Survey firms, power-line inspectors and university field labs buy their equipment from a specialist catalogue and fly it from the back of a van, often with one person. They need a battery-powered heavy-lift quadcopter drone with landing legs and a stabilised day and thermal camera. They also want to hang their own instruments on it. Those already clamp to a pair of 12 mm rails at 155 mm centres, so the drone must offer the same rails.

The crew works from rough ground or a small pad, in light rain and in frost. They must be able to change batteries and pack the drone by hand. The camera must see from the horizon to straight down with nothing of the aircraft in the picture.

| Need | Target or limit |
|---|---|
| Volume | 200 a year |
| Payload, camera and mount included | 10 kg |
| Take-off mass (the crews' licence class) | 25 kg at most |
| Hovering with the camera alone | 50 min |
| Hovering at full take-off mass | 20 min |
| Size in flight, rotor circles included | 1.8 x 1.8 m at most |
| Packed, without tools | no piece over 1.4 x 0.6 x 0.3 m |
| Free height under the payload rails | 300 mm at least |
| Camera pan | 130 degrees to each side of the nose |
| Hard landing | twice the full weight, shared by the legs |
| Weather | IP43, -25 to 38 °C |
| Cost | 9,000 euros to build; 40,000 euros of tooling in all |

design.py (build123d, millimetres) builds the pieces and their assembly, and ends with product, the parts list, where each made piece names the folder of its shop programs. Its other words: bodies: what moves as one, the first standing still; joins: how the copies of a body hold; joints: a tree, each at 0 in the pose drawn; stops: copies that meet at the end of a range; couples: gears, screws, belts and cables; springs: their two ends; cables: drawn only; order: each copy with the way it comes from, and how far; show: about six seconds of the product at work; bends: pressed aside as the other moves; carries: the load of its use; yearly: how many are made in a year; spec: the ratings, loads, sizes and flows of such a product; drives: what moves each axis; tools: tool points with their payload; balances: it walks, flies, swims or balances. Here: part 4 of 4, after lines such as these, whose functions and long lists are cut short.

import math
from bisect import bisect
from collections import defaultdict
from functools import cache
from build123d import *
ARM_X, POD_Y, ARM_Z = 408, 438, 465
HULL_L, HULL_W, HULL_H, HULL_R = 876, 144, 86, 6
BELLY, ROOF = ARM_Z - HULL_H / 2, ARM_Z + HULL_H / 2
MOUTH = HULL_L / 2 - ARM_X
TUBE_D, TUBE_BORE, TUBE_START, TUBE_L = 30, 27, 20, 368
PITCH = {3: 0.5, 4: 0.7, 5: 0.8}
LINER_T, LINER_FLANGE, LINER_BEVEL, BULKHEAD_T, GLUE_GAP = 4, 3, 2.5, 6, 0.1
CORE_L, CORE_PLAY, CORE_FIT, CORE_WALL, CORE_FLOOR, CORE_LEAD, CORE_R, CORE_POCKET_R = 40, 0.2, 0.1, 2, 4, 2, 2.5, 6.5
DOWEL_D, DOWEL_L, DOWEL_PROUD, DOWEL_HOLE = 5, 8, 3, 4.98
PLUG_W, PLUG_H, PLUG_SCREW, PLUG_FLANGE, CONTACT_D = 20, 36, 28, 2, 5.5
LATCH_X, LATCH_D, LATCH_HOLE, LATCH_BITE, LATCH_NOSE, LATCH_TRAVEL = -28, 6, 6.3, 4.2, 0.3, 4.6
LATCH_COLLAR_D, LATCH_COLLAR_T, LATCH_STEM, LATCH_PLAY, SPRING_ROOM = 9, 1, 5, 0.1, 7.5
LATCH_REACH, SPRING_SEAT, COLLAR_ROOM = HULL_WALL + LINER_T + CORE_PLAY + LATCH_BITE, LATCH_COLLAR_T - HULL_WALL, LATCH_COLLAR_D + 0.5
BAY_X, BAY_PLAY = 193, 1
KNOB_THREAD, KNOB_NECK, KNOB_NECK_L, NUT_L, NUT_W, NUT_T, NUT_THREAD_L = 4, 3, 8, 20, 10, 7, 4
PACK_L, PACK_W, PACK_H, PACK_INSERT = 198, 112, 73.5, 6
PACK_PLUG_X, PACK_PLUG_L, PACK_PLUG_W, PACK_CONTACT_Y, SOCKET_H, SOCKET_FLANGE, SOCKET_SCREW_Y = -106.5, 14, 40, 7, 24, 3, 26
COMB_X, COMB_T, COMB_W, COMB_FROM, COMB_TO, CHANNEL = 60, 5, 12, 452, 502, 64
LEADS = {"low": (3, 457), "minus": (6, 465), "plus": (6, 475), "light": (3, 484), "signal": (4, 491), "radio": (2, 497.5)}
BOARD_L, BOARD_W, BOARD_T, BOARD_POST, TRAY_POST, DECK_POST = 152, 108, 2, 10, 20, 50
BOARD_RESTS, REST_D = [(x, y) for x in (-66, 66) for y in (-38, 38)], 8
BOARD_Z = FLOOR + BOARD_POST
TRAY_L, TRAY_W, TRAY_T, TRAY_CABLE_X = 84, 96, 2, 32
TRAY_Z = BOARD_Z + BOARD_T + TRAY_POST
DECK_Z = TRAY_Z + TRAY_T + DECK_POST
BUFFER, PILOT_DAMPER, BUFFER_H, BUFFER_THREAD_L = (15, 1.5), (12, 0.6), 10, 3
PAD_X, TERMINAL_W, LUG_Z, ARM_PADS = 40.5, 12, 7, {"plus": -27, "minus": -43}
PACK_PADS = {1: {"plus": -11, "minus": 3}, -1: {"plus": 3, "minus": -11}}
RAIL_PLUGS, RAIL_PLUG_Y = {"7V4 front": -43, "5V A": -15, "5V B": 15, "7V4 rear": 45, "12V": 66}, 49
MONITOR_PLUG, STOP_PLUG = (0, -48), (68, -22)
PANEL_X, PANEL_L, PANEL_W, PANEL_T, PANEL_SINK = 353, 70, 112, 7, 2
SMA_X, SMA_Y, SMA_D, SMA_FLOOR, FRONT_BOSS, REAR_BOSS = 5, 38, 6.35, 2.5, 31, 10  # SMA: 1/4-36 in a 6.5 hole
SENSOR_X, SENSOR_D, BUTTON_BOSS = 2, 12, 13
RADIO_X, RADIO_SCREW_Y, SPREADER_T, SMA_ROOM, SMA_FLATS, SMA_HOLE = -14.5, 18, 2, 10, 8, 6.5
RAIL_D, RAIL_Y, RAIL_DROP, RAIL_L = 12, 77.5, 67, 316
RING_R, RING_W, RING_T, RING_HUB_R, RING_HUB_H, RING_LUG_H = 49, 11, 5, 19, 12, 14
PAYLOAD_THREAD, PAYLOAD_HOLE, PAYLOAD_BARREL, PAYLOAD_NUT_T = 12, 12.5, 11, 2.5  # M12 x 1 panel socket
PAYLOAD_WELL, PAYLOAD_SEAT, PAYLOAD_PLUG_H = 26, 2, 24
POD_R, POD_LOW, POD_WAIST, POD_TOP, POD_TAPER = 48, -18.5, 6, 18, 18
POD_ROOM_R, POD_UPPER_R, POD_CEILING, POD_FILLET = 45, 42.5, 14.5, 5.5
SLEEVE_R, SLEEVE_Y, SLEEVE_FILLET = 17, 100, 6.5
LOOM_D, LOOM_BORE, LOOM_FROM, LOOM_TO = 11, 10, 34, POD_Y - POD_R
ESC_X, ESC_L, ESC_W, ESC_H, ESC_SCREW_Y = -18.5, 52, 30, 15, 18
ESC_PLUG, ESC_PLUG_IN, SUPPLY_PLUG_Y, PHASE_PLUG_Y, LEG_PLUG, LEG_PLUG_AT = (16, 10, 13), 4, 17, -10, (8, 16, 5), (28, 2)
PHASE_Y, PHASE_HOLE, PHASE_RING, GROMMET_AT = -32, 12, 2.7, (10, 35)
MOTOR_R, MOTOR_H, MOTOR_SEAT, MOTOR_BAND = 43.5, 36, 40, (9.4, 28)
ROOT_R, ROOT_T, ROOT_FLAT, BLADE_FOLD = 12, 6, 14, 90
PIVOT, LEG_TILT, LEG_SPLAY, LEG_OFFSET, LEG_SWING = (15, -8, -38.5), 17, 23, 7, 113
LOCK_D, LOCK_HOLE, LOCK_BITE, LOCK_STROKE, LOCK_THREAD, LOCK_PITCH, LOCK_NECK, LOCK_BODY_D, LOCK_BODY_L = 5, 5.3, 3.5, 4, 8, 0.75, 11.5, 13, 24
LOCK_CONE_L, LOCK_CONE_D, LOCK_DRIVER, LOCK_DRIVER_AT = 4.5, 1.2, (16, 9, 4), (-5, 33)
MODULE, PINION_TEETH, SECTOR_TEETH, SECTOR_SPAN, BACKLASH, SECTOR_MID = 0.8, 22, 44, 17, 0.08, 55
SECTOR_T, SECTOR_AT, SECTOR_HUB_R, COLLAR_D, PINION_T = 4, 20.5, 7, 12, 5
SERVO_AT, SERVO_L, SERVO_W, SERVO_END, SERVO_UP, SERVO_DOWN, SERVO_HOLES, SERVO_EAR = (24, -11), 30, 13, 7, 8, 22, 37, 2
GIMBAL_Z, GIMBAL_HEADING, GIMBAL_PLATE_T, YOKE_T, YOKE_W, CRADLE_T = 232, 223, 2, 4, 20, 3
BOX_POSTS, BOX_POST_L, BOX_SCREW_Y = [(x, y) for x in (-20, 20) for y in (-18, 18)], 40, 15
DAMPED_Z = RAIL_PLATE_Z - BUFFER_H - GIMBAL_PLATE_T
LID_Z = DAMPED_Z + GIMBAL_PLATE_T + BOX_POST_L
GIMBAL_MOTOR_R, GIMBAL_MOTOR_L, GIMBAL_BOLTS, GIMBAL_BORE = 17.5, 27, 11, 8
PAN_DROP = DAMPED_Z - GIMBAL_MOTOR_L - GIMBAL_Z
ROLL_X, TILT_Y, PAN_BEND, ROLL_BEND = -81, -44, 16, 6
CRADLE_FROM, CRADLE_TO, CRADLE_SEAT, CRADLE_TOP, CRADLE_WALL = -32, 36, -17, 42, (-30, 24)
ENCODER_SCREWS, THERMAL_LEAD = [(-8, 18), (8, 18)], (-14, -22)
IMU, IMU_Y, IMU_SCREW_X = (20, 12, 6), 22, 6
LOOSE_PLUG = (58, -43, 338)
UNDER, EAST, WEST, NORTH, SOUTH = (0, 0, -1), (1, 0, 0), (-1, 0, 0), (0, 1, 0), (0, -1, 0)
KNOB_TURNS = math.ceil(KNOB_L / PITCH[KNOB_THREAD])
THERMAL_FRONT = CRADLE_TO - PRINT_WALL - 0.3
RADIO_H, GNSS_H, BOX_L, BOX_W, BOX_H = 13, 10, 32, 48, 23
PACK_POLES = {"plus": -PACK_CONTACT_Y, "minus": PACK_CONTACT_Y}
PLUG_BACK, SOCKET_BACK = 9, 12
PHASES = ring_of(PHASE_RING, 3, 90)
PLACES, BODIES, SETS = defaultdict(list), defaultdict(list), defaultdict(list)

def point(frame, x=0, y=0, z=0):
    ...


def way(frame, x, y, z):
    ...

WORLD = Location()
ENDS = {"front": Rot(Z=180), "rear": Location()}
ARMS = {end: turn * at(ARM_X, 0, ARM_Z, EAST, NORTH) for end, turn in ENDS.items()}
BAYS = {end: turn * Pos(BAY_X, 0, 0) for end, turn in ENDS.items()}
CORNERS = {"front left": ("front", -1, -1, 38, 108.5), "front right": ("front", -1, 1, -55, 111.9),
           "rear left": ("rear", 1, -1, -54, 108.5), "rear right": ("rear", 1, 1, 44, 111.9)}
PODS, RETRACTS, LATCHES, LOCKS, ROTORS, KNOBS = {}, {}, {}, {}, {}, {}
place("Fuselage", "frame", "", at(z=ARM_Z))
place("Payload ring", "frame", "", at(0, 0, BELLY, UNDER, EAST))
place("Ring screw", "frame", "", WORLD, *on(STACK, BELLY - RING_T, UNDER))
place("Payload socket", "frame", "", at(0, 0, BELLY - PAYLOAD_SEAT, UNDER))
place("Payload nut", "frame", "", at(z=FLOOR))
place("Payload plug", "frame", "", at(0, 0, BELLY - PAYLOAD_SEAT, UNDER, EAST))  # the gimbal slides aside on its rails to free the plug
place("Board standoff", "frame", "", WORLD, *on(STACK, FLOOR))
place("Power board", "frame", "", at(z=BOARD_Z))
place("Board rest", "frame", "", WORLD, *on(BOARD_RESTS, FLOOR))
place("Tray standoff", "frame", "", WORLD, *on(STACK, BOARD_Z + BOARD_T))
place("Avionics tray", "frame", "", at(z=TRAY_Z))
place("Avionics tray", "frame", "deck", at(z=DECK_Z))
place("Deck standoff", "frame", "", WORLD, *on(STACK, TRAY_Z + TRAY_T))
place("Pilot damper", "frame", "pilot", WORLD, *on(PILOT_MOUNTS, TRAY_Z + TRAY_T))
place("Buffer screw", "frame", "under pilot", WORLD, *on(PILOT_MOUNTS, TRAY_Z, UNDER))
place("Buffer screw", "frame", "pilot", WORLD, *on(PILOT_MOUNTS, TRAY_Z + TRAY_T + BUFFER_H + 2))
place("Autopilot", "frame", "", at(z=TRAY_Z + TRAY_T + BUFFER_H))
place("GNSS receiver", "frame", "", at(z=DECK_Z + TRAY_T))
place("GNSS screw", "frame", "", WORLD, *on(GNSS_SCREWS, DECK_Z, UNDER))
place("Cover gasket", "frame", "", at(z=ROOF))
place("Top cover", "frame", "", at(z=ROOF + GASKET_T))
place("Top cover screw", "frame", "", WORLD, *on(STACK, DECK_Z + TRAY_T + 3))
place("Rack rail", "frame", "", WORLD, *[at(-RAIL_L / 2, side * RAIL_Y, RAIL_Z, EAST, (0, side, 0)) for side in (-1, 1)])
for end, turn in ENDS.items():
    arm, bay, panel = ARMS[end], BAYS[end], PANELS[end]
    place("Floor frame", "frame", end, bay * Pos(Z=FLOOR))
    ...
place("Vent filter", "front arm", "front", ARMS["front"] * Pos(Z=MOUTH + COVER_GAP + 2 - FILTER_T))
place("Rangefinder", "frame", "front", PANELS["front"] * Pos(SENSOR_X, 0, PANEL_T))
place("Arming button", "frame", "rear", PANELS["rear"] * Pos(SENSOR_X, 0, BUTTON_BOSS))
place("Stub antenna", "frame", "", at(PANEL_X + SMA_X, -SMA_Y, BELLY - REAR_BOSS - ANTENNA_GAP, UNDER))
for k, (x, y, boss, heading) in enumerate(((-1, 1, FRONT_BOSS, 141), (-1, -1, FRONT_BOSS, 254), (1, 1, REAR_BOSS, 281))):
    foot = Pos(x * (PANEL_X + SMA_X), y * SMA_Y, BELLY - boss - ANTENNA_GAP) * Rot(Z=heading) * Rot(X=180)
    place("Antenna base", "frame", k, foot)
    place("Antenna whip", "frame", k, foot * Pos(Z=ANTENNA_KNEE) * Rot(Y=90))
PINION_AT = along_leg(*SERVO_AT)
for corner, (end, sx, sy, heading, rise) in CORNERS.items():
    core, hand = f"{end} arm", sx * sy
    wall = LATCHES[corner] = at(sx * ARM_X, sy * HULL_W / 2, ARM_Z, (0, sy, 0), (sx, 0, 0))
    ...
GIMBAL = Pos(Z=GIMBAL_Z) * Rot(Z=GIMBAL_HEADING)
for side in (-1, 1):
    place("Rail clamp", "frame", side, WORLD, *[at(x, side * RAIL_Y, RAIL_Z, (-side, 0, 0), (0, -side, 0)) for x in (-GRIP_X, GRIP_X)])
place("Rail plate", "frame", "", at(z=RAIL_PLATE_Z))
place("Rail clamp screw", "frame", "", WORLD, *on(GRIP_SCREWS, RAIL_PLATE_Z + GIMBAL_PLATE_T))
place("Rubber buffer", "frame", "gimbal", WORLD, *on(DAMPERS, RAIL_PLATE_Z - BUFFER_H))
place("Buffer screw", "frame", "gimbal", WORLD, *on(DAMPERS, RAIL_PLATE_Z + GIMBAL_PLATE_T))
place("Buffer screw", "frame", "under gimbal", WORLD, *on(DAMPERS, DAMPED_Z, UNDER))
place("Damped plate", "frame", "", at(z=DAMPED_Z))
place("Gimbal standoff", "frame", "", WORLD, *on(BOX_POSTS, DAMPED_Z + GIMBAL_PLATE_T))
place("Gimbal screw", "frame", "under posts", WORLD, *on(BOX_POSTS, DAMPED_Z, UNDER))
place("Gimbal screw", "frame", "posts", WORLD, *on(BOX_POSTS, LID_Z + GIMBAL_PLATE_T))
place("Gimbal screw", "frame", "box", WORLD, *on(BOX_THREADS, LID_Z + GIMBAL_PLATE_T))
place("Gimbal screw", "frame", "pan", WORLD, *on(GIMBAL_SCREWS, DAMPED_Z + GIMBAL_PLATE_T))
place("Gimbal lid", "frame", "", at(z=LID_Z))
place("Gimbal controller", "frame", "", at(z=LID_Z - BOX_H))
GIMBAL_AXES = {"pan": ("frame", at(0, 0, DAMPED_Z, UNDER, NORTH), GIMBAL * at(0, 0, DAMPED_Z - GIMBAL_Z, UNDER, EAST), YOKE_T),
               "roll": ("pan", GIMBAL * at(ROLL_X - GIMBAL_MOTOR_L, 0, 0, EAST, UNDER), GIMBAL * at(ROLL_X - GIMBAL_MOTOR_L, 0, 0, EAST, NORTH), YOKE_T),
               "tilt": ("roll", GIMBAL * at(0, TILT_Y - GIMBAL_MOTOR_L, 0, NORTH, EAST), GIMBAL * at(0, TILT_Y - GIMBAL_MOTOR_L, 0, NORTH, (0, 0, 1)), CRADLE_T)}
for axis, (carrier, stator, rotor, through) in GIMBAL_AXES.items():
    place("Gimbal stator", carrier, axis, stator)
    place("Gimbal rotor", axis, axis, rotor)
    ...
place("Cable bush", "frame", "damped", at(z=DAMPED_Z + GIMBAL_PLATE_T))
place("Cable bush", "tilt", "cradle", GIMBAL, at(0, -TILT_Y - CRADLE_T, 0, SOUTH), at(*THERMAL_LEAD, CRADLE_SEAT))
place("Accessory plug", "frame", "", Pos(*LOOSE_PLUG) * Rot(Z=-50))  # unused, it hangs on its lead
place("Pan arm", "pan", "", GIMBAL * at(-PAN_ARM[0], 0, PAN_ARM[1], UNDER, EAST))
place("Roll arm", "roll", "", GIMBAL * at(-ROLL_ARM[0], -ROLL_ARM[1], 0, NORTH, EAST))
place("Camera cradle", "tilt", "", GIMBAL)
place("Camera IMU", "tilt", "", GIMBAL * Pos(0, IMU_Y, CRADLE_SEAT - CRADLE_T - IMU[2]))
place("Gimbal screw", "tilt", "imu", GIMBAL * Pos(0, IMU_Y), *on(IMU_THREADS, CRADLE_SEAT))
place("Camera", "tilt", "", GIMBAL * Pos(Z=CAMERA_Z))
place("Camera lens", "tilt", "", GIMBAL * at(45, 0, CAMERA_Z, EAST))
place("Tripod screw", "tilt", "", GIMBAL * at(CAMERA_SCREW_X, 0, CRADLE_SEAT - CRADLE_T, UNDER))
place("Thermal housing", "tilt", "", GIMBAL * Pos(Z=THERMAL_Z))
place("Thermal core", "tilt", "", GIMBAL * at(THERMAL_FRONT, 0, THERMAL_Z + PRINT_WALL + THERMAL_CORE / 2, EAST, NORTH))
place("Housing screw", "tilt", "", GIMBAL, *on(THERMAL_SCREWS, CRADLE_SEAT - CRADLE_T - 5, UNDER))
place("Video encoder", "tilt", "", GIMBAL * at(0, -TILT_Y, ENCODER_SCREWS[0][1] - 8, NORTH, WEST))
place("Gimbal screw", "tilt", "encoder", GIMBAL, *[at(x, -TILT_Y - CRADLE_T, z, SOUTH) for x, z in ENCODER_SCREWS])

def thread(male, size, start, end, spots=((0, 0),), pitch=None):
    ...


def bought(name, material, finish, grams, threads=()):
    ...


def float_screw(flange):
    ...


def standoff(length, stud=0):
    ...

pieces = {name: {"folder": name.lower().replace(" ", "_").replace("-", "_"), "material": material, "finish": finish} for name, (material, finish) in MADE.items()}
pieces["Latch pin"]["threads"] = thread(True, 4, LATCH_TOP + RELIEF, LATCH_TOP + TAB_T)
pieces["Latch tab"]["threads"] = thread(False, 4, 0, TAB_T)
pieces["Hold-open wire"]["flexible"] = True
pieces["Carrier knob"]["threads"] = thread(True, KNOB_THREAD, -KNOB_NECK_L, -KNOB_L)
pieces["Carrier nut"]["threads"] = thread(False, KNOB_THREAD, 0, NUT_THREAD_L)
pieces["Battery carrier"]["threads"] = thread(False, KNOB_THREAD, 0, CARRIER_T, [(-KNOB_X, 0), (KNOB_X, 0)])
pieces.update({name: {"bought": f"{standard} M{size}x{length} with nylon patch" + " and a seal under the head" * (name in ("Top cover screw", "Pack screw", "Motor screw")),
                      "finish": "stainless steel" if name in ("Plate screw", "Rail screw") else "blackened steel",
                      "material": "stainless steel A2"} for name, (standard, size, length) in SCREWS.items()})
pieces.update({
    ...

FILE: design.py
    "Tube dowel": bought(f"hardened dowel pin {DOWEL_D} m6 x {DOWEL_L}, martensitic stainless, ISO 8734", "hardened stainless steel 420", "stainless steel", 1.2),
    "Board rest": bought(f"nylon spacer {REST_D} x 4 x {BOARD_POST}", "PA6", "white plastic", 0.4),
    "Socket screw": float_screw(SOCKET_FLANGE), "Connector screw": float_screw(PLUG_FLANGE),
    "Board standoff": standoff(BOARD_POST), "Tray standoff": standoff(TRAY_POST, 6), "Deck standoff": standoff(DECK_POST, 6), "Gimbal standoff": standoff(BOX_POST_L),
    "Tripod screw": bought("button head screw 1/4-20 x 8, with nylon patch", "stainless steel A2", "stainless steel", 3, thread(True, 6.35, 0, -8, pitch=1.27))})


# ---------------------------------------------------------------- joins, joints and drives

def one(name, station=""):
    return SETS[name, station][0]


def spot_of(copy):
    name, number = copy.rsplit("-", 1)
    return PLACES[name][int(number) - 1]


def join(first, second, kind):
    joins.extend([a, second, kind] for a in ([first] if isinstance(first, str) else first))


def joint(name, kind, carrier, frame, axis=(0, 0, 1), **more):
    joints.append({"name": name, "type": kind, "on": carrier, "moves": name, "at": point(frame), "axis": way(frame, *axis), **more})


joins, joints, drives, couples, stops, springs, bends = [], [], [], [], [], [], []
join("Payload plug-1", "Payload socket-1", "press")  # it is held by its own push-pull latch
join(SETS["Board rest", ""], "Power board-1", "glue")
join("Thermal core-1", "Thermal housing-1", "glue")
join("Camera lens-1", "Camera-1", "glue")
for k in range(3):  # bonded level, no whip can hang in the camera's picture
    join(one("Antenna whip", k), one("Antenna base", k), "glue")
join("Vent filter-1", "Nose cover-1", "glue")
for station, plate in (("damped", "Damped plate-1"), ("pan", "Pan arm-1"), ("roll", "Roll arm-1"), ("tilt", "Camera cradle-1"), ("cradle", "Camera cradle-1")):
    join(SETS["Cable bush", station], plate, "press")
for side, rail in ((-1, "Rack rail-1"), (1, "Rack rail-2")):
    join(SETS["Rail clamp", side], rail, "clamp")
    join([one("Rack bracket", end) for end in ENDS], rail, "glue")

for end in ENDS:
    join([one("Bulkhead", end), one("Floor frame", end), *SETS["Carrier nut", end], *SETS["Cable comb", end]], "Fuselage-1", "glue")
    join(one("Carrier gasket", end), one("Battery carrier", end), "glue")
    join(one("Plug gasket", end), one("Arm core", end), "glue")
    join(SETS["Tube dowel", end], one("Arm core", end), "press")
    for seal, knob in zip(SETS["Knob seal", end], SETS["Carrier knob", end]):
        join(seal, knob, "press")
    join(SETS["Cover insert", end], one("Nose cover" if end == "front" else "Tail cover", end), "press")  # knurled and melted in
    # Each tab is pulled once and stays out on its wire; then one hand holds the fuselage up, and the other draws the arm out with its two legs
    joint(f"{end} arm", "slide", "frame", ARMS[end], range=[0, MOUTH + CORE_L + 20], comes_out=True, lifted=True,
          after={f"{end} {side} latch": LATCH_TRAVEL for side in ("left", "right")})
    stops.append({"joint": f"{end} arm", "at": 0, "between": [one("Arm core", end), one("Bulkhead", end)]})
    # The two knobs hold a battery down; with them out, a hand lifts it
    joint(f"{end} battery", "slide", "frame", BAYS[end] * Pos(Z=ROOF), range=[0, HULL_H], comes_out=True, holds_by="hand",
          after={f"{end} {which} knob": KNOB_TURNS * 360 for which in ("inner", "outer")})
    stops.append({"joint": f"{end} battery", "at": 0, "between": [one("Battery carrier", end), "Fuselage-1"]})
    for name in (f"{end} inner knob", f"{end} outer knob"):
        joint(name, "screw", "frame", KNOBS[name], pitch=PITCH[KNOB_THREAD], range=[0, KNOB_TURNS * 360], comes_out=True)

for corner, (end, sx, sy, heading, rise) in CORNERS.items():
    core, hand, tube = f"{end} arm", sx * sy, one("Cross tube", corner)
    bracket = one("Retract bracket A" if hand > 0 else "Retract bracket B", corner)
    latch = LATCHES[corner] * Pos(LATCH_X, 0, 0)
    join(one("Latch tab", corner), one("Latch pin", corner), "glue")  # thread lock
    joint(f"{corner} latch", "slide", "frame", latch, range=[0, LATCH_TRAVEL])
    for travel, other in ((0, one("Side liner", corner)), (LATCH_TRAVEL, one("Latch receiver", corner))):
        stops.append({"joint": f"{corner} latch", "at": travel, "between": [one("Latch pin", corner), other]})
    springs.append({"copy": one("Latch spring", corner), "from": ["frame", point(latch, z=SPRING_ROOM)], "to": [f"{corner} latch", point(latch, z=SPRING_SEAT)]})
    join(one("Hold-open wire", corner), one("Arm core", end), "clamp")
    bends.append([one("Hold-open wire", corner), one("Latch pin", corner)])
    join([one("Motor pod", corner), one("Arm core", end)] + [c for c in SETS["Tube clamp", end] if spot_of(c).position.Y * sy > 0], tube, "clamp")
    join(one("Grommet", corner), one("Pod plate", corner), "snap")
    join([one("Slot filler", corner), one("Tube insert", corner)], tube, "glue")
    join(SETS["Loom spacer", corner], one("Loom sleeve", corner), "glue")
    join(SETS["Loom spacer", corner], tube, "press")
    join([one("Pod plug", corner), one("Phase plug", corner)], one("Speed controller", corner), "press")  # they are held by their own latches
    join([one("Leg plug", corner), one("Lock driver", corner)], one("Pod plate", corner), "glue")
    join(one("Phase grommet", corner), one("Motor pod", corner), "snap")

    joint(f"{corner} rotor", "hinge", core, ROTORS[corner], (0, 0, -hand))
    drives.append({"joint": f"{corner} rotor", "by": [one("Motor stator", corner), one("Motor magnet ring", corner)], "rated": 3, "peak": 4, "speed": 24000, "brake": False})
    for k, blade in enumerate(SETS["Blade CW" if hand > 0 else "Blade CCW", corner]):
        joint(f"{corner} blade {k + 1}", "hinge", f"{corner} rotor", spot_of(blade), range=[-BLADE_FOLD, BLADE_FOLD],
              holds_by=[SETS["Blade washer", (corner, "under")][k], blade])
        join(SETS["Root bush", corner][k], blade, "glue")

    joint(f"{corner} lock", "slide", core, LOCKS[corner], range=[0, LOCK_STROKE])
    drives.append({"joint": f"{corner} lock", "by": [one("Leg lock case", corner), one("Leg lock bolt", corner)], "rated": 2, "peak": 2, "speed": 100, "brake": False})
    joint(f"{corner} leg", "hinge", core, RETRACTS[corner], (0, 0, -1), range=[0, rise], lifted=True, after={f"{corner} lock": LOCK_STROKE})
    joint(f"{corner} pinion", "hinge", core, RETRACTS[corner] * Pos(*PINION_AT, -hand * SECTOR_AT), (0, 0, -1))
    couples.append({"follows": f"{corner} pinion", "drive": f"{corner} leg", "ratio": -SECTOR_TEETH / PINION_TEETH,
                    "between": [one("Servo pinion", corner), one("Sector shaft", corner)]})
    drives.append({"joint": f"{corner} leg", "by": [one("Leg servo case", corner), one("Leg servo output", corner)], "rated": 0.7, "peak": 2, "speed": 120, "brake": False})
    stops.append({"joint": f"{corner} leg", "at": 0, "between": [one("Stop pin", corner), bracket]})
    join([one("Pivot bush", (corner, side)) for side in (-1, 1)], bracket, "press")
    join([one("Cross pin", corner), one("Stop pin", corner)], one("Leg knuckle", corner), "press")
    join(one("Cross pin", corner), one("Sector shaft", corner), "press")
    join([one("Leg knuckle", corner), one("Leg tube", corner), one("Stop pin", corner)], one("Leg stem", corner), "glue")
    join(one("Leg ferrule", corner), one("Leg tube", corner), "glue")
    join(one("Foot", corner), one("Leg tube", corner), "press")

PAN_HOME = 180 - GIMBAL_HEADING
for axis, direction, travel in (("pan", (0, 0, 1), [PAN_HOME - 150, PAN_HOME + 150]), ("roll", EAST, [-85, 85]), ("tilt", NORTH, [-90, 90])):
    carrier, stator = GIMBAL_AXES[axis][:2]
    joints.append({"name": axis, "type": "hinge", "on": carrier, "moves": axis, "at": point(stator, z=GIMBAL_MOTOR_L / 2), "axis": way(GIMBAL, *direction), "range": travel})
    drives.append({"joint": axis, "by": [one("Gimbal stator", axis), one("Gimbal rotor", axis)], "rated": 0.15, "peak": 0.3, "speed": 120, "brake": False})


# ---------------------------------------------------------------- order of assembly

def put(copies, direction=None, travel=60):
    copies = [copies] if isinstance(copies, str) else list(copies)
    return [{"put": copies, **({"from": list(direction), "travel": travel} if direction else {})}]


def fit(name, station="", travel=30, sign=1):
    """Copies that come in along their own z."""
    ways = defaultdict(list)
    for copy in SETS[name, station]:
        ways[tuple(v + 0 for v in way(spot_of(copy), 0, 0, sign))].append(copy)
    return [step for direction, copies in ways.items() for step in put(copies, direction, travel)]


def built(name, steps, direction=None, travel=60, **more):
    return [{"group": name, "steps": steps}, {**put("@" + name, direction, travel)[0], **more}]


def unit(names, station):
    return [copy for name in names for copy in SETS[name, station]]


def scaled(direction, length):
    return [round(v * length, 3) for v in direction]


def retract_steps(corner, hand):
    frame = RETRACTS[corner]
    gears, down = way(frame, 0, 0, -hand), way(frame * Rot(Z=LEG_SPLAY), 0, -1, 0)
    steps = put(one("Retract bracket A" if hand > 0 else "Retract bracket B", corner))
    for side in (-1, 1):
        steps += [{"put": SETS["Pivot bush", (corner, side)], "path": [scaled(way(frame, 0, 0, -side), 4), scaled(way(frame, 0, -1, 0), 60)]}]
    leg = (put(one("Leg knuckle", corner)) + fit("Leg stem", corner, 40) + fit("Leg ferrule", corner, 70) + fit("Leg tube", corner, 70) + fit("Foot", corner, 30, -1))
    return (steps + built(f"{corner} leg", leg, down, 70) + fit("Stop pin", corner) + put(unit(["Leg servo case", "Leg servo output"], corner), gears, 45)
            + fit("Servo screw", corner) + fit("Sector shaft", corner, 45) + fit("Cross pin", corner, 50) + fit("Servo pinion", corner) + fit("Pinion screw", corner))


def tube_steps(corner, out):
    """The insert is bonded in the tube's drilling jig; the sleeved loom then slides in from the inner end."""
    inward = scaled(out, -1)
    loom = put(one("Loom sleeve", corner)) + put(SETS["Loom spacer", corner], inward, TUBE_L)
    return put(one("Cross tube", corner)) + put(one("Tube insert", corner), out) + built(f"{corner} loom", loom, inward, TUBE_L + 10)


def pod_steps(corner, hand, out):
    """The pod goes on its tube open; the leads are drawn through and plugged in as the plate goes on."""
    pod = (put(one("Motor pod", corner)) + fit("Phase grommet", corner)
           + put(unit(["Motor base", "Motor stator", "Motor bearing", "Motor bell", "Motor magnet ring"], corner), (0, 0, 1)) + fit("Motor screw", corner, 50))
    plate = (put(one("Pod plate", corner)) + fit("Grommet", corner) + built(f"{corner} retract", retract_steps(corner, hand), UNDER) + fit("Bracket screw", corner)
             + fit("Speed controller", corner) + fit("Controller screw", corner) + put(unit(["Leg lock case", "Leg lock bolt"], corner), way(LOCKS[corner], 0, 0, 1), 30)
             + fit("Leg plug", corner) + fit("Lock driver", corner) + fit("Pod plug", corner) + fit("Phase plug", corner))
    return (fit("Slot filler", corner, TUBE_L) + built(f"{corner} pod", pod, out, 70) + fit("Tube screw", corner, 20) + fit("Pinch screw", corner, 20)
            + fit("Pod seal", corner, sign=-1) + built(f"{corner} pod plate", plate, UNDER) + fit("Plate screw", corner, 20))


def propeller_steps(corner, hand):
    steps = fit("Propeller hub", corner) + fit("Wave spring", corner) + fit("Blade washer", (corner, "under"))
    for blade, bush in zip(SETS["Blade CW" if hand > 0 else "Blade CCW", corner], SETS["Root bush", corner]):
        steps += built(f"bushed {blade}", put(blade) + put(bush, UNDER, 20), ABOVE, 30)
    return steps + fit("Blade washer", (corner, "over")) + fit("Hub cap", corner) + fit("Blade bolt", corner) + fit("Hub screw", corner, 40)


def gimbal_motor(axis):
    return unit(["Gimbal stator", "Gimbal rotor"], axis)


ABOVE, LOOK, SIDE = (0, 0, 1), way(GIMBAL, 1, 0, 0), way(GIMBAL, 0, 1, 0)
camera_steps = (put("Camera cradle-1") + fit("Cable bush", "tilt", 20) + fit("Cable bush", "cradle", 20) + put(gimbal_motor("tilt"), scaled(SIDE, -1))
                + fit("Yoke screw", "tilt", 20) + fit("Video encoder") + fit("Gimbal screw", "encoder", 20) + fit("Camera IMU", sign=-1) + fit("Gimbal screw", "imu")
                + put(["Camera-1", "Camera lens-1"], ABOVE, 90) + fit("Tripod screw")
                + built("thermal camera", put("Thermal housing-1") + put("Thermal core-1", ABOVE), UNDER) + fit("Housing screw", travel=40))
gimbal_steps = (put("Damped plate-1") + fit("Cable bush", "damped") + put(gimbal_motor("pan"), UNDER) + fit("Gimbal screw", "pan")
                + fit("Gimbal standoff") + fit("Gimbal screw", "under posts")
                + fit("Rubber buffer", "gimbal") + fit("Buffer screw", "under gimbal") + fit("Rail plate", travel=60) + fit("Buffer screw", "gimbal")
                + built("gimbal box", put("Gimbal lid-1") + fit("Gimbal controller", sign=-1) + fit("Gimbal screw", "box"), ABOVE) + fit("Gimbal screw", "posts")
                + put("Pan arm-1", UNDER) + fit("Cable bush", "pan") + fit("Yoke screw", "pan") + put(gimbal_motor("roll"), LOOK) + fit("Yoke screw", "roll stator")
                + put("Roll arm-1", LOOK) + fit("Cable bush", "roll") + fit("Yoke screw", "roll") + built("camera", camera_steps, SIDE, 120) + fit("Yoke screw", "tilt stator"))
rack_steps = (put(one("Rack bracket", "front")) + put(SETS["Rack rail", ""], EAST) + put(unit(["Rail clamp"], -1) + unit(["Rail clamp"], 1), EAST, RAIL_L)
              + put(one("Rack bracket", "rear"), EAST) + fit("Rail screw", -1) + fit("Rail screw", 1)
              + built("gimbal", gimbal_steps, path=[[0, 0, 1], [20, 0, 0], [0, 0, -90]]) + fit("Rail clamp screw"))

order = put("Fuselage-1")
for end in ENDS:
    out = way(ARMS[end], 0, 0, 1)
    order += [{"put": [nut], "path": [way(spot_of(nut), -30, 0, 0), [0, 0, 30]]} for nut in SETS["Carrier nut", end]]
    order += built(f"{end} floor", put(one("Floor frame", end)) + fit("Battery guide", end) + fit("Guide screw", end) + fit("Battery socket", end) + fit("Socket screw", end), out, HULL_L / 2)
    order += built(f"{end} bulkhead", put(one("Bulkhead", end)) + fit("Arm socket", end) + fit("Connector screw", end), out, 100)
    order += [{"put": [comb], "path": [way(spot_of(comb), 20, 0, 0), [0, 0, 70]]} for comb in SETS["Cable comb", end]]
for corner, (end, sx, sy, *_) in CORNERS.items():
    latch = put(one("Latch receiver", corner)) + fit("Latch spring", corner, sign=-1) + fit("Latch pin", corner, sign=-1) + fit("Latch tab", corner)
    order += put(one("Side liner", corner), (sx, 0, 0), 80) + built(f"{corner} latch", latch, (0, sy, 0), 30) + fit("Receiver screw", corner)
order += (fit("Board standoff", travel=100) + fit("Payload ring") + fit("Ring screw") + fit("Payload socket") + fit("Payload nut", travel=100) + fit("Payload plug")
          + built("board", put("Power board-1") + fit("Board rest", sign=-1), path=[[0, 0, 35], [BAY_X, 0, 0], [0, 0, 70]]) + fit("Tray standoff", travel=100)
          + built("autopilot", put(one("Avionics tray")) + fit("Pilot damper", "pilot") + fit("Buffer screw", "under pilot") + fit("Autopilot") + fit("Buffer screw", "pilot"), ABOVE, 70)
          + fit("Deck standoff", travel=70) + built("receiver deck", put(one("Avionics tray", "deck")) + fit("GNSS receiver") + fit("GNSS screw"), ABOVE)
          + fit("Cover gasket") + fit("Top cover") + fit("Top cover screw"))
for end in ENDS:
    panel = (put(one(f"{end.title()} panel", end)) + fit("SMA socket", end, 45, -1) + fit("SMA nut", end) + fit("Heat spreader", end, sign=-1)
             + fit("Rangefinder" if end == "front" else "Arming button", end) + fit("Panel nut", end) + fit("Radio", end) + fit("Radio screw", end))
    order += built(f"{end} panel", panel, UNDER) + fit("Panel screw", end)
order += built("rack", rack_steps, UNDER) + fit("Rack screw", "front") + fit("Rack screw", "rear")
for end in ENDS:
    out, cover = way(ARMS[end], 0, 0, 1), one("Nose cover" if end == "front" else "Tail cover", end)
    mine = {corner: (sx * sy, sy) for corner, (arm, sx, sy, *_) in CORNERS.items() if arm == end}
    steps = put(one("Arm core", end)) + fit("Tube dowel", end, 60) + fit("Arm plug", end, 80) + fit("Plug screw", end, 50) + fit("Plug gasket", end, sign=-1)
    for corner, (_, sy) in mine.items():
        steps += fit("Hold-open wire", corner, 20) + built(f"{corner} tube", tube_steps(corner, (0, sy, 0)), out)
    steps += put(SETS["Tube clamp", end], out) + fit("Clamp screw", end)
    for corner, (hand, sy) in mine.items():
        steps += pod_steps(corner, hand, (0, sy, 0))
    steps += built(f"{end} cover", put(cover) + fit("Cover insert", end) + fit("Vent filter", end, 50, -1), out) + fit("End cover screw", end, 50)
    pulled = {copy: [0, sy * LATCH_TRAVEL, 0] for corner, (_, sy) in mine.items() for copy in unit(["Latch pin", "Latch tab"], corner)}
    order += built(f"{end} arm", steps, out, 100, aside=pulled)
for end in ENDS:
    steps = put(one("Battery carrier", end)) + fit("Carrier gasket", end, sign=-1) + fit("Battery pack", end, sign=-1) + fit("Pack screw", end)
    order += built(f"{end} battery", steps, ABOVE, 100)
    for knob, seal in zip(SETS["Carrier knob", end], SETS["Knob seal", end]):
        order += built(f"sealed {knob}", put(knob) + put(seal, UNDER, 20), ABOVE, 30)
for corner, (end, sx, sy, *_) in CORNERS.items():
    order += propeller_steps(corner, sx * sy)
order += fit("Accessory plug", sign=-1) + fit("Stub antenna") + [step for k in range(3) for step in put(unit(["Antenna base", "Antenna whip"], k), UNDER, 30)]


# ---------------------------------------------------------------- wiring
# Rails, all from the power board:
#   44.4 V, 80 A (170 A peak): two packs in parallel -> battery sockets -> ring lugs -> shunts -> ring lugs -> 8 AWG pairs -> arm sockets and plugs -> 12 AWG pairs
#     -> pod plugs -> four 60 A speed controllers. Their return runs through the board's four switching transistors.
#   5 V A and 5 V B, 1 A each, fused, from 15 to 100 V: the autopilot's two inputs; it takes 0.8 A with the GNSS receiver and rangefinder that it feeds
#   7.4 V front and 7.4 V rear, 3.4 A each, fused: that end's radio (0.4 A), and through the arm connector and leg plugs its two lock drivers
#     (2 A for 0.2 s, then 0.5 A; an arm draws one lock at a time, with its legs at rest) and leg servos (2 A stalled; an arm moves one leg at a time)
#   12 V, 2.5 A, fused: the payload socket alone, and through it the gimbal controller, which feeds its motors, their encoders, the camera IMU, cameras and video encoder
# Each rotor motor has three phase leads and a plug on its speed controller. Throttle, servo and lock signals run between autopilot and pods through the signal looms and arm connectors.
# Each lock's coil hangs on its driver, which the autopilot switches at 3.3 V; with no signal the bolt springs out. Its position switch has a lead of its own to the leg plug.
# The payload socket also carries the autopilot's serial line to the gimbal controller, and the video encoder's Ethernet to the front radio.
# Latched in, the arming button holds the transistors off and so cuts the four rotor drives; its second pole tells the autopilot. A broken lead cannot cut them in flight.
# The current monitor reports to the autopilot by I2C.

cables = []


def cable(diameter, colour, body, frame, points, start, end, guided=()):
    """A lead through the points, which leaves along start and arrives along end; guided gives its direction where a hole sets it."""
    spots = [Vector(*p) for p in points]
    ways = [Vector(*start), *[c - a for a, c in zip(spots, spots[2:])], Vector(*end)]
    for index, direction in guided:
        ways[index] = Vector(*direction)
    cables.append({"d": diameter, "finish": f"{colour} rubber", "through": [[body, point(frame, *p), way(frame, *w.normalized())] for p, w in zip(spots, ways)]})


LUG_END = PAD_X + TERMINAL_W / 2
BOARD_TOP, PILOT_TOP, PAYLOAD_BACK = BOARD_Z + BOARD_T, TRAY_Z + TRAY_T + BUFFER_H + 11, BELLY - PAYLOAD_SEAT + PAYLOAD_BARREL
PACK_FROM, PACK_TO, SOCKET_X = BAY_X - PACK_L / 2 + 2, BAY_X + PACK_L / 2, ARM_X - CORE_L - BULKHEAD_T - SOCKET_BACK
for sx in (-1, 1):
    def lead(diameter, colour, points, start, end, guided=()):
        cable(diameter, colour, "frame", WORLD, [(sx * x, y, z) for x, y, z in points], (sx * start[0], *start[1:]), (sx * end[0], *end[1:]), guided)

    def past_pack(side, slot):
        return [(x, side * CHANNEL, LEADS[slot][1]) for x in (PACK_FROM, BAY_X - COMB_X - COMB_T, BAY_X + COMB_X + COMB_T, PACK_TO)]

    bay = BAYS["rear" if sx > 0 else "front"]
    for pole, colour, contact in (("plus", "red", 10), ("minus", "black", -10)):
        x, y, _ = point(bay, PACK_PLUG_X - PACK_PLUG_L / 2, PACK_POLES[pole])
        lead(6, colour, [(abs(x), y, BOARD_TOP + LUG_Z), (LUG_END, PACK_PADS[sx][pole], BOARD_TOP + LUG_Z)], WEST, WEST)
        lead(6, colour, [(LUG_END, ARM_PADS[pole], BOARD_TOP + LUG_Z), *past_pack(-1, pole), (SOCKET_X, -4, ARM_Z + contact)], (1, -0.3, 0.3), (1, 0.3, 0))
    lead(4, "black", [(13, 27, PILOT_TOP), (28, 42, 498), *past_pack(1, "signal"), (SOCKET_X, 4, ARM_Z + 3)], (0.2, 0.2, 1), (1, -0.3, 0))
    rail_x = sx * RAIL_PLUGS["7V4 rear" if sx > 0 else "7V4 front"]
    lead(3, "red", [(rail_x - 3, RAIL_PLUG_Y, BOARD_TOP), (rail_x + 9, 58, 466), *past_pack(1, "light"), (SOCKET_X, 4, ARM_Z - 3)], (0, 0.1, 1), (1, -0.3, 0))
    lead(3, "red", [(rail_x + 3, RAIL_PLUG_Y, BOARD_TOP), (rail_x + 19, 62, 454), *past_pack(1, "low"), (PANEL_X + RADIO_X, 20, BELLY + RADIO_H)], (0, 0.3, 1), (0.3, -0.3, -1))
    lead(2, "black", [(13, -27, PILOT_TOP), (28, -42, 499), *past_pack(-1, "radio"), (PANEL_X + RADIO_X, -20, BELLY + RADIO_H)], (0.2, -0.2, 1), UNDER)
    lead(3, "black", [(0, -27, PILOT_TOP), (6, -33, PILOT_TOP + 13), (24, -47, 494), *past_pack(-1, "light"), (336, -24, 456), (PANEL_X + SENSOR_X, 0, BELLY + 6)], ABOVE, (0.2, 0.2, -1))
    if sx > 0:  # the arming button's own lead
        lead(3, "yellow", [(*STOP_PLUG, BOARD_TOP), (71, -34, 456), *past_pack(-1, "low"), (338, -30, 450), (PANEL_X + SENSOR_X, -3, BELLY + 6)], (0, -0.1, 1), (0.2, 0.3, -1))
    else:  # video
        lead(3, "blue", [(0, -2.5, PAYLOAD_BACK), (0, -3, BOARD_TOP + 2), (14, -13, 451), (46, -19, 453), *past_pack(-1, "low"), (PANEL_X + RADIO_X, -10, BELLY + RADIO_H)],
             ABOVE, (0.3, 0.3, -1), [(1, ABOVE)])
    for side in (-1, 1):
        jack = BELLY - (FRONT_BOSS if sx < 0 else REAR_BOSS) + SMA_FLOOR + 6
        lead(1.8, "black", [(PANEL_X + RADIO_X, side * 28, BELLY + 9), (PANEL_X - 5, side * (SMA_Y - 1), BELLY + 10), (PANEL_X + SMA_X, side * SMA_Y, BELLY + 1), (PANEL_X + SMA_X, side * SMA_Y, jack)],
             (0.3, side, 0.2), UNDER, [(2, UNDER)])

for rail, x in (("5V A", -13), ("5V B", 0)):
    cable(2.5, "red", "frame", WORLD, [(RAIL_PLUGS[rail], RAIL_PLUG_Y, BOARD_TOP), (RAIL_PLUGS[rail] * 0.7, 55, 462), (x - 4, 46, 487), (x - 1, 34, PILOT_TOP + 13), (x, 27, PILOT_TOP)], (0, 0.3, 1), UNDER)
cable(2, "black", "frame", WORLD, [(*MONITOR_PLUG, BOARD_TOP), (0, -54, 460), (0, -48, 478), (0, -35, PILOT_TOP - 2)], (0, -0.3, 1), (0, 1, -0.2))
cable(2, "black", "frame", WORLD, [(23, 0, DECK_Z + 7), (TRAY_CABLE_X - 1, 0, DECK_Z - 1), (19, 0, DECK_Z - 13)], EAST, WEST)
cable(3, "red", "frame", WORLD, [(RAIL_PLUGS["12V"], RAIL_PLUG_Y, BOARD_TOP), (61, 40, 452), (42, 17, 452), (15, 8, 451), (2, 1.5, BOARD_TOP + 2), (2, 1.5, PAYLOAD_BACK)], ABOVE, UNDER, [(-2, UNDER)])
cable(2, "black", "frame", WORLD, [(-22, 0, PILOT_TOP - 2), (1 - TRAY_CABLE_X, 1, 467), (2 - TRAY_CABLE_X, 2, 456), (-14, 2, 449), (-2, 1.5, BOARD_TOP + 2), (-2, 1.5, PAYLOAD_BACK)], WEST, UNDER)
cable(4, "black", "frame", WORLD, [(20, 0, BELLY - PAYLOAD_SEAT - PAYLOAD_PLUG_H + 5), (38, 0, 388), (16, 0, 375)], EAST, WEST)
cable(2.5, "black", "frame", WORLD, [(16, -9, 372), (46, -28, 381), (59, -45, 362), LOOSE_PLUG], (1, -0.1, 0.4), UNDER)

SLEEVED = [(1, NORTH), (4, NORTH)]  # a pod's leads enter and leave their sleeve along the tube
for corner, (end, sx, sy, *_) in CORNERS.items():
    core, hand, pod = f"{end} arm", sx * sy, PODS[corner]
    plug_x, plug_z = hand * (CORE_FLOOR - CORE_L + PLUG_BACK), POD_LOW + ESC_H + 5

    def in_pod(*points):
        return [(hand * x, y, z) for x, y, z in points]

    def through_tube(x, z, contact):
        return [(plug_x, 4 - POD_Y, contact), *in_pod(*[(x, y - POD_Y, z) for y in (LOOM_FROM, POD_Y / 2, POD_Y - SLEEVE_Y, LOOM_TO)])]

    # Loops round the lock let the pod plate come down far enough to reach the plugs
    for diameter, colour, x, z, contact, k in ((4, "red", -1.2, 2.1, 10, -1), (4, "black", -1.2, -2.1, -10, 1), (2, "white", 2.5, -1.4, -3, 0)):
        level = -5 - 3.2 * k
        loop = in_pod((10, -30, level), (26, -14, level), (28, 10, level), (12, 25 + 2 * k, level + 2), (ESC_X + ESC_PLUG[0] / 2, SUPPLY_PLUG_Y + 3 * k, plug_z))
        cable(diameter, colour, core, pod, through_tube(x, z, contact) + loop, (hand, 0, 0), (-hand, 0, 0), SLEEVED)
    for k, (x, y) in enumerate(PHASES, -1):
        loop = in_pod((ESC_X - 4 * k, PHASE_PLUG_Y + ESC_PLUG[1] / 2, plug_z), (-4, 6 + 3 * k, 4), (17 + 3 * k, -8, 4), (13 + 2 * k, -24 - 2 * k, 2))
        cable(3, "black", core, pod, loop + [(x, PHASE_Y + y, z) for z in (POD_CEILING - 1.2, POD_TOP + MOTOR_BAND[0] + 0.4)], NORTH, ABOVE, [(-2, ABOVE)])
    (x, y), z, half = LEG_PLUG_AT, POD_LOW + LEG_PLUG[2] / 2, LEG_PLUG[1] / 2
    socket = (pod.inverse() * RETRACTS[corner] * Rot(Z=LEG_SPLAY) * Pos(SERVO_AT[0] + SERVO_W / 2, -16, -hand * 2)).position
    coil, switch = [(pod.inverse() * LOCKS[corner] * Pos(Z=LOCK_NECK + LOCK_BODY_L * share)).position + Vector(0, LOCK_BODY_D / 2) for share in (0.3, 0.5)]
    cable(2.5, "black", core, pod, through_tube(2.5, 1.3, 3) + in_pod((16, -33, -4), (x - 1, -20, -13), (x, y - half, z)), (hand, 0, 0), NORTH, SLEEVED)
    cable(2.5, "black", core, pod, in_pod((x, y + half, z), (21, 27, -8), (*GROMMET_AT, POD_LOW + 1.2), (*GROMMET_AT, POD_LOW - 5)) + [tuple(socket)], NORTH, (0, -0.7, -0.7),
          [(2, UNDER), (3, UNDER)])
    cable(1.5, "black", core, pod, in_pod((x - 2, y + half, z), (18, 18, -11), (7, 11, -6)) + [tuple(switch)], NORTH, SOUTH)
    (driver_x, driver_y), (length, width, height) = LOCK_DRIVER_AT, LOCK_DRIVER
    inlet, outlet = (driver_x + length / 2, driver_y - 2.5, POD_LOW + height / 2), (driver_x + 5, driver_y - width / 2, POD_LOW + height / 2)
    cable(2, "black", core, pod, in_pod((x + 3, y + half, z), (25.5, 21, z), (12, 27.5, z), inlet), NORTH, (-hand, 0, 0))
    cable(2, "red", core, pod, in_pod(outlet, (2, 14, -12.5)) + [tuple(coil)], SOUTH, SOUTH)

# The gimbal's harness twists in the hollow shafts
cable(2, "black", "frame", WORLD, [(0, 0, LID_Z - BOX_H), (0, 0, DAMPED_Z - 4)], UNDER, UNDER)
cable(2, "black", "pan", GIMBAL, [(0, 0, PAN_DROP + 23), (0, 0, PAN_DROP - 3), (-14, 0, PAN_DROP - 10), (-50, 0, PAN_DROP - 7), (-88, 0, PAN_DROP - 8), (-103, 0, 60), (-103, 0, GIMBAL_MOTOR_R)], UNDER, UNDER)
cable(2, "black", "roll", GIMBAL, [(ROLL_X - 20, 0, 0), (ROLL_X + 4, 0, 0), (ROLL_X + 12, -10, 0), (ROLL_X + 7, -35, 0), (ROLL_X + 9, -60, 0), (-55, -68, 0), (-GIMBAL_MOTOR_R, -67, 0)], EAST, EAST, [(1, EAST)])
# In the cradle: to the camera, to the IMU, to the encoder, and from the thermal core to the encoder
HOLE_X, HOLE_Y = THERMAL_LEAD
cable(2, "black", "tilt", GIMBAL, [(1.2, TILT_Y - 20, 0.7), (1.2, -29, 0.7)], NORTH, NORTH)
cable(2, "black", "tilt", GIMBAL, [(1.2, 29, 0.7), (1.2, -TILT_Y, 0.7)], NORTH, NORTH)
cable(2, "black", "tilt", GIMBAL, [(0, TILT_Y - 20, -1.4), (0, TILT_Y + 3, -1.4), (-7, -29, -5), (HOLE_X + 1.2, HOLE_Y, CRADLE_SEAT + 2), (HOLE_X + 1.2, HOLE_Y, CRADLE_SEAT - 4),
                                   (-16, -8, -29), (-18, 12, -26), (-IMU[0] / 2, IMU_Y, -23)], NORTH, EAST)
cable(2, "black", "tilt", GIMBAL, [(-1.2, TILT_Y - 20, 0.7), (-1.2, TILT_Y + 3, 0.7), (-16, -30, -5), (-27, -12, -14.5), (-28, 0, -15.6), (-27, 12, -14.5), (-16, 30, -5),
                                   (-1.2, -TILT_Y - 4, 0.7), (-1.2, -TILT_Y, 0.7)], NORTH, NORTH, [(1, NORTH), (-2, NORTH)])
cable(2, "black", "tilt", GIMBAL, [(THERMAL_FRONT - 28, 0, -32), (-10, -10, -33), (HOLE_X - 1.2, HOLE_Y, CRADLE_SEAT - 4), (HOLE_X - 1.2, HOLE_Y, CRADLE_SEAT + 1), (-21, -18, -12.5),
                                   (-23, 0, -15.6), (-20, 17, -12.5), (-9, 30, -5), (0, -TILT_Y - 4, -1.4), (0, -TILT_Y, -1.4)], WEST, NORTH, [(-2, NORTH)])


def flight(turns, **more):
    return {**{f"{corner} rotor": 360 * turns for corner in CORNERS}, **more}


def locks(side, drawn):
    return {f"{corner} lock": LOCK_STROKE * drawn for corner in CORNERS if corner.endswith(side)}


def legs(side, raised):
    return {f"{corner} leg": rise * raised for corner, (*_, rise) in CORNERS.items() if corner.endswith(side)}

product = {
    "name": "Heavy-lift H-frame quadcopter drone with retracting legs and camera gimbal",
    "yearly": 200,
    "pieces": pieces,
    "bodies": dict(BODIES),
    "joins": joins,
    "joints": joints,
    "stops": stops,
    "couples": couples,
    "springs": springs,
    "bends": bends,
    "drives": drives,
    "tools": [{"on": "Payload ring-1", "at": [0, 0, BELLY - RING_HUB_H], "payload_kg": 10}],
    "carries": [{"on": ["Rack rail-1", "Rack rail-2"], "newtons": 100}],
    "balances": True,
    "cables": cables,
    "order": order,
    "show": [{"move": flight(0.5, **locks("right", 1)), "seconds": 0.4, "steady": True},
             {"move": flight(1, **locks("left", 1)), "seconds": 0.4, "steady": True},
             {"move": flight(3, **legs("right", 1), tilt=30), "seconds": 1.2, "steady": True},
             {"move": flight(5, **legs("left", 1), pan=-110), "seconds": 1.2, "steady": True},
             {"move": flight(7, pan=60, roll=25, tilt=80), "seconds": 1.4, "steady": True},
             {"move": flight(9, **legs("left", 0), pan=0, roll=-25), "seconds": 1.2, "steady": True},
             {"move": flight(11, **legs("right", 0), roll=0, tilt=0), "seconds": 1.2, "steady": True},
             {"move": flight(12, **locks("right", 0), **locks("left", 0)), "seconds": 0.8}],
    "spec": {"grams": 16600, "volts": 44.4, "watts": 1920, "run_hours": 0.65, "ip": 43, "use": "outdoor", "celsius": [-25, 38], "rpm": 2800},
}
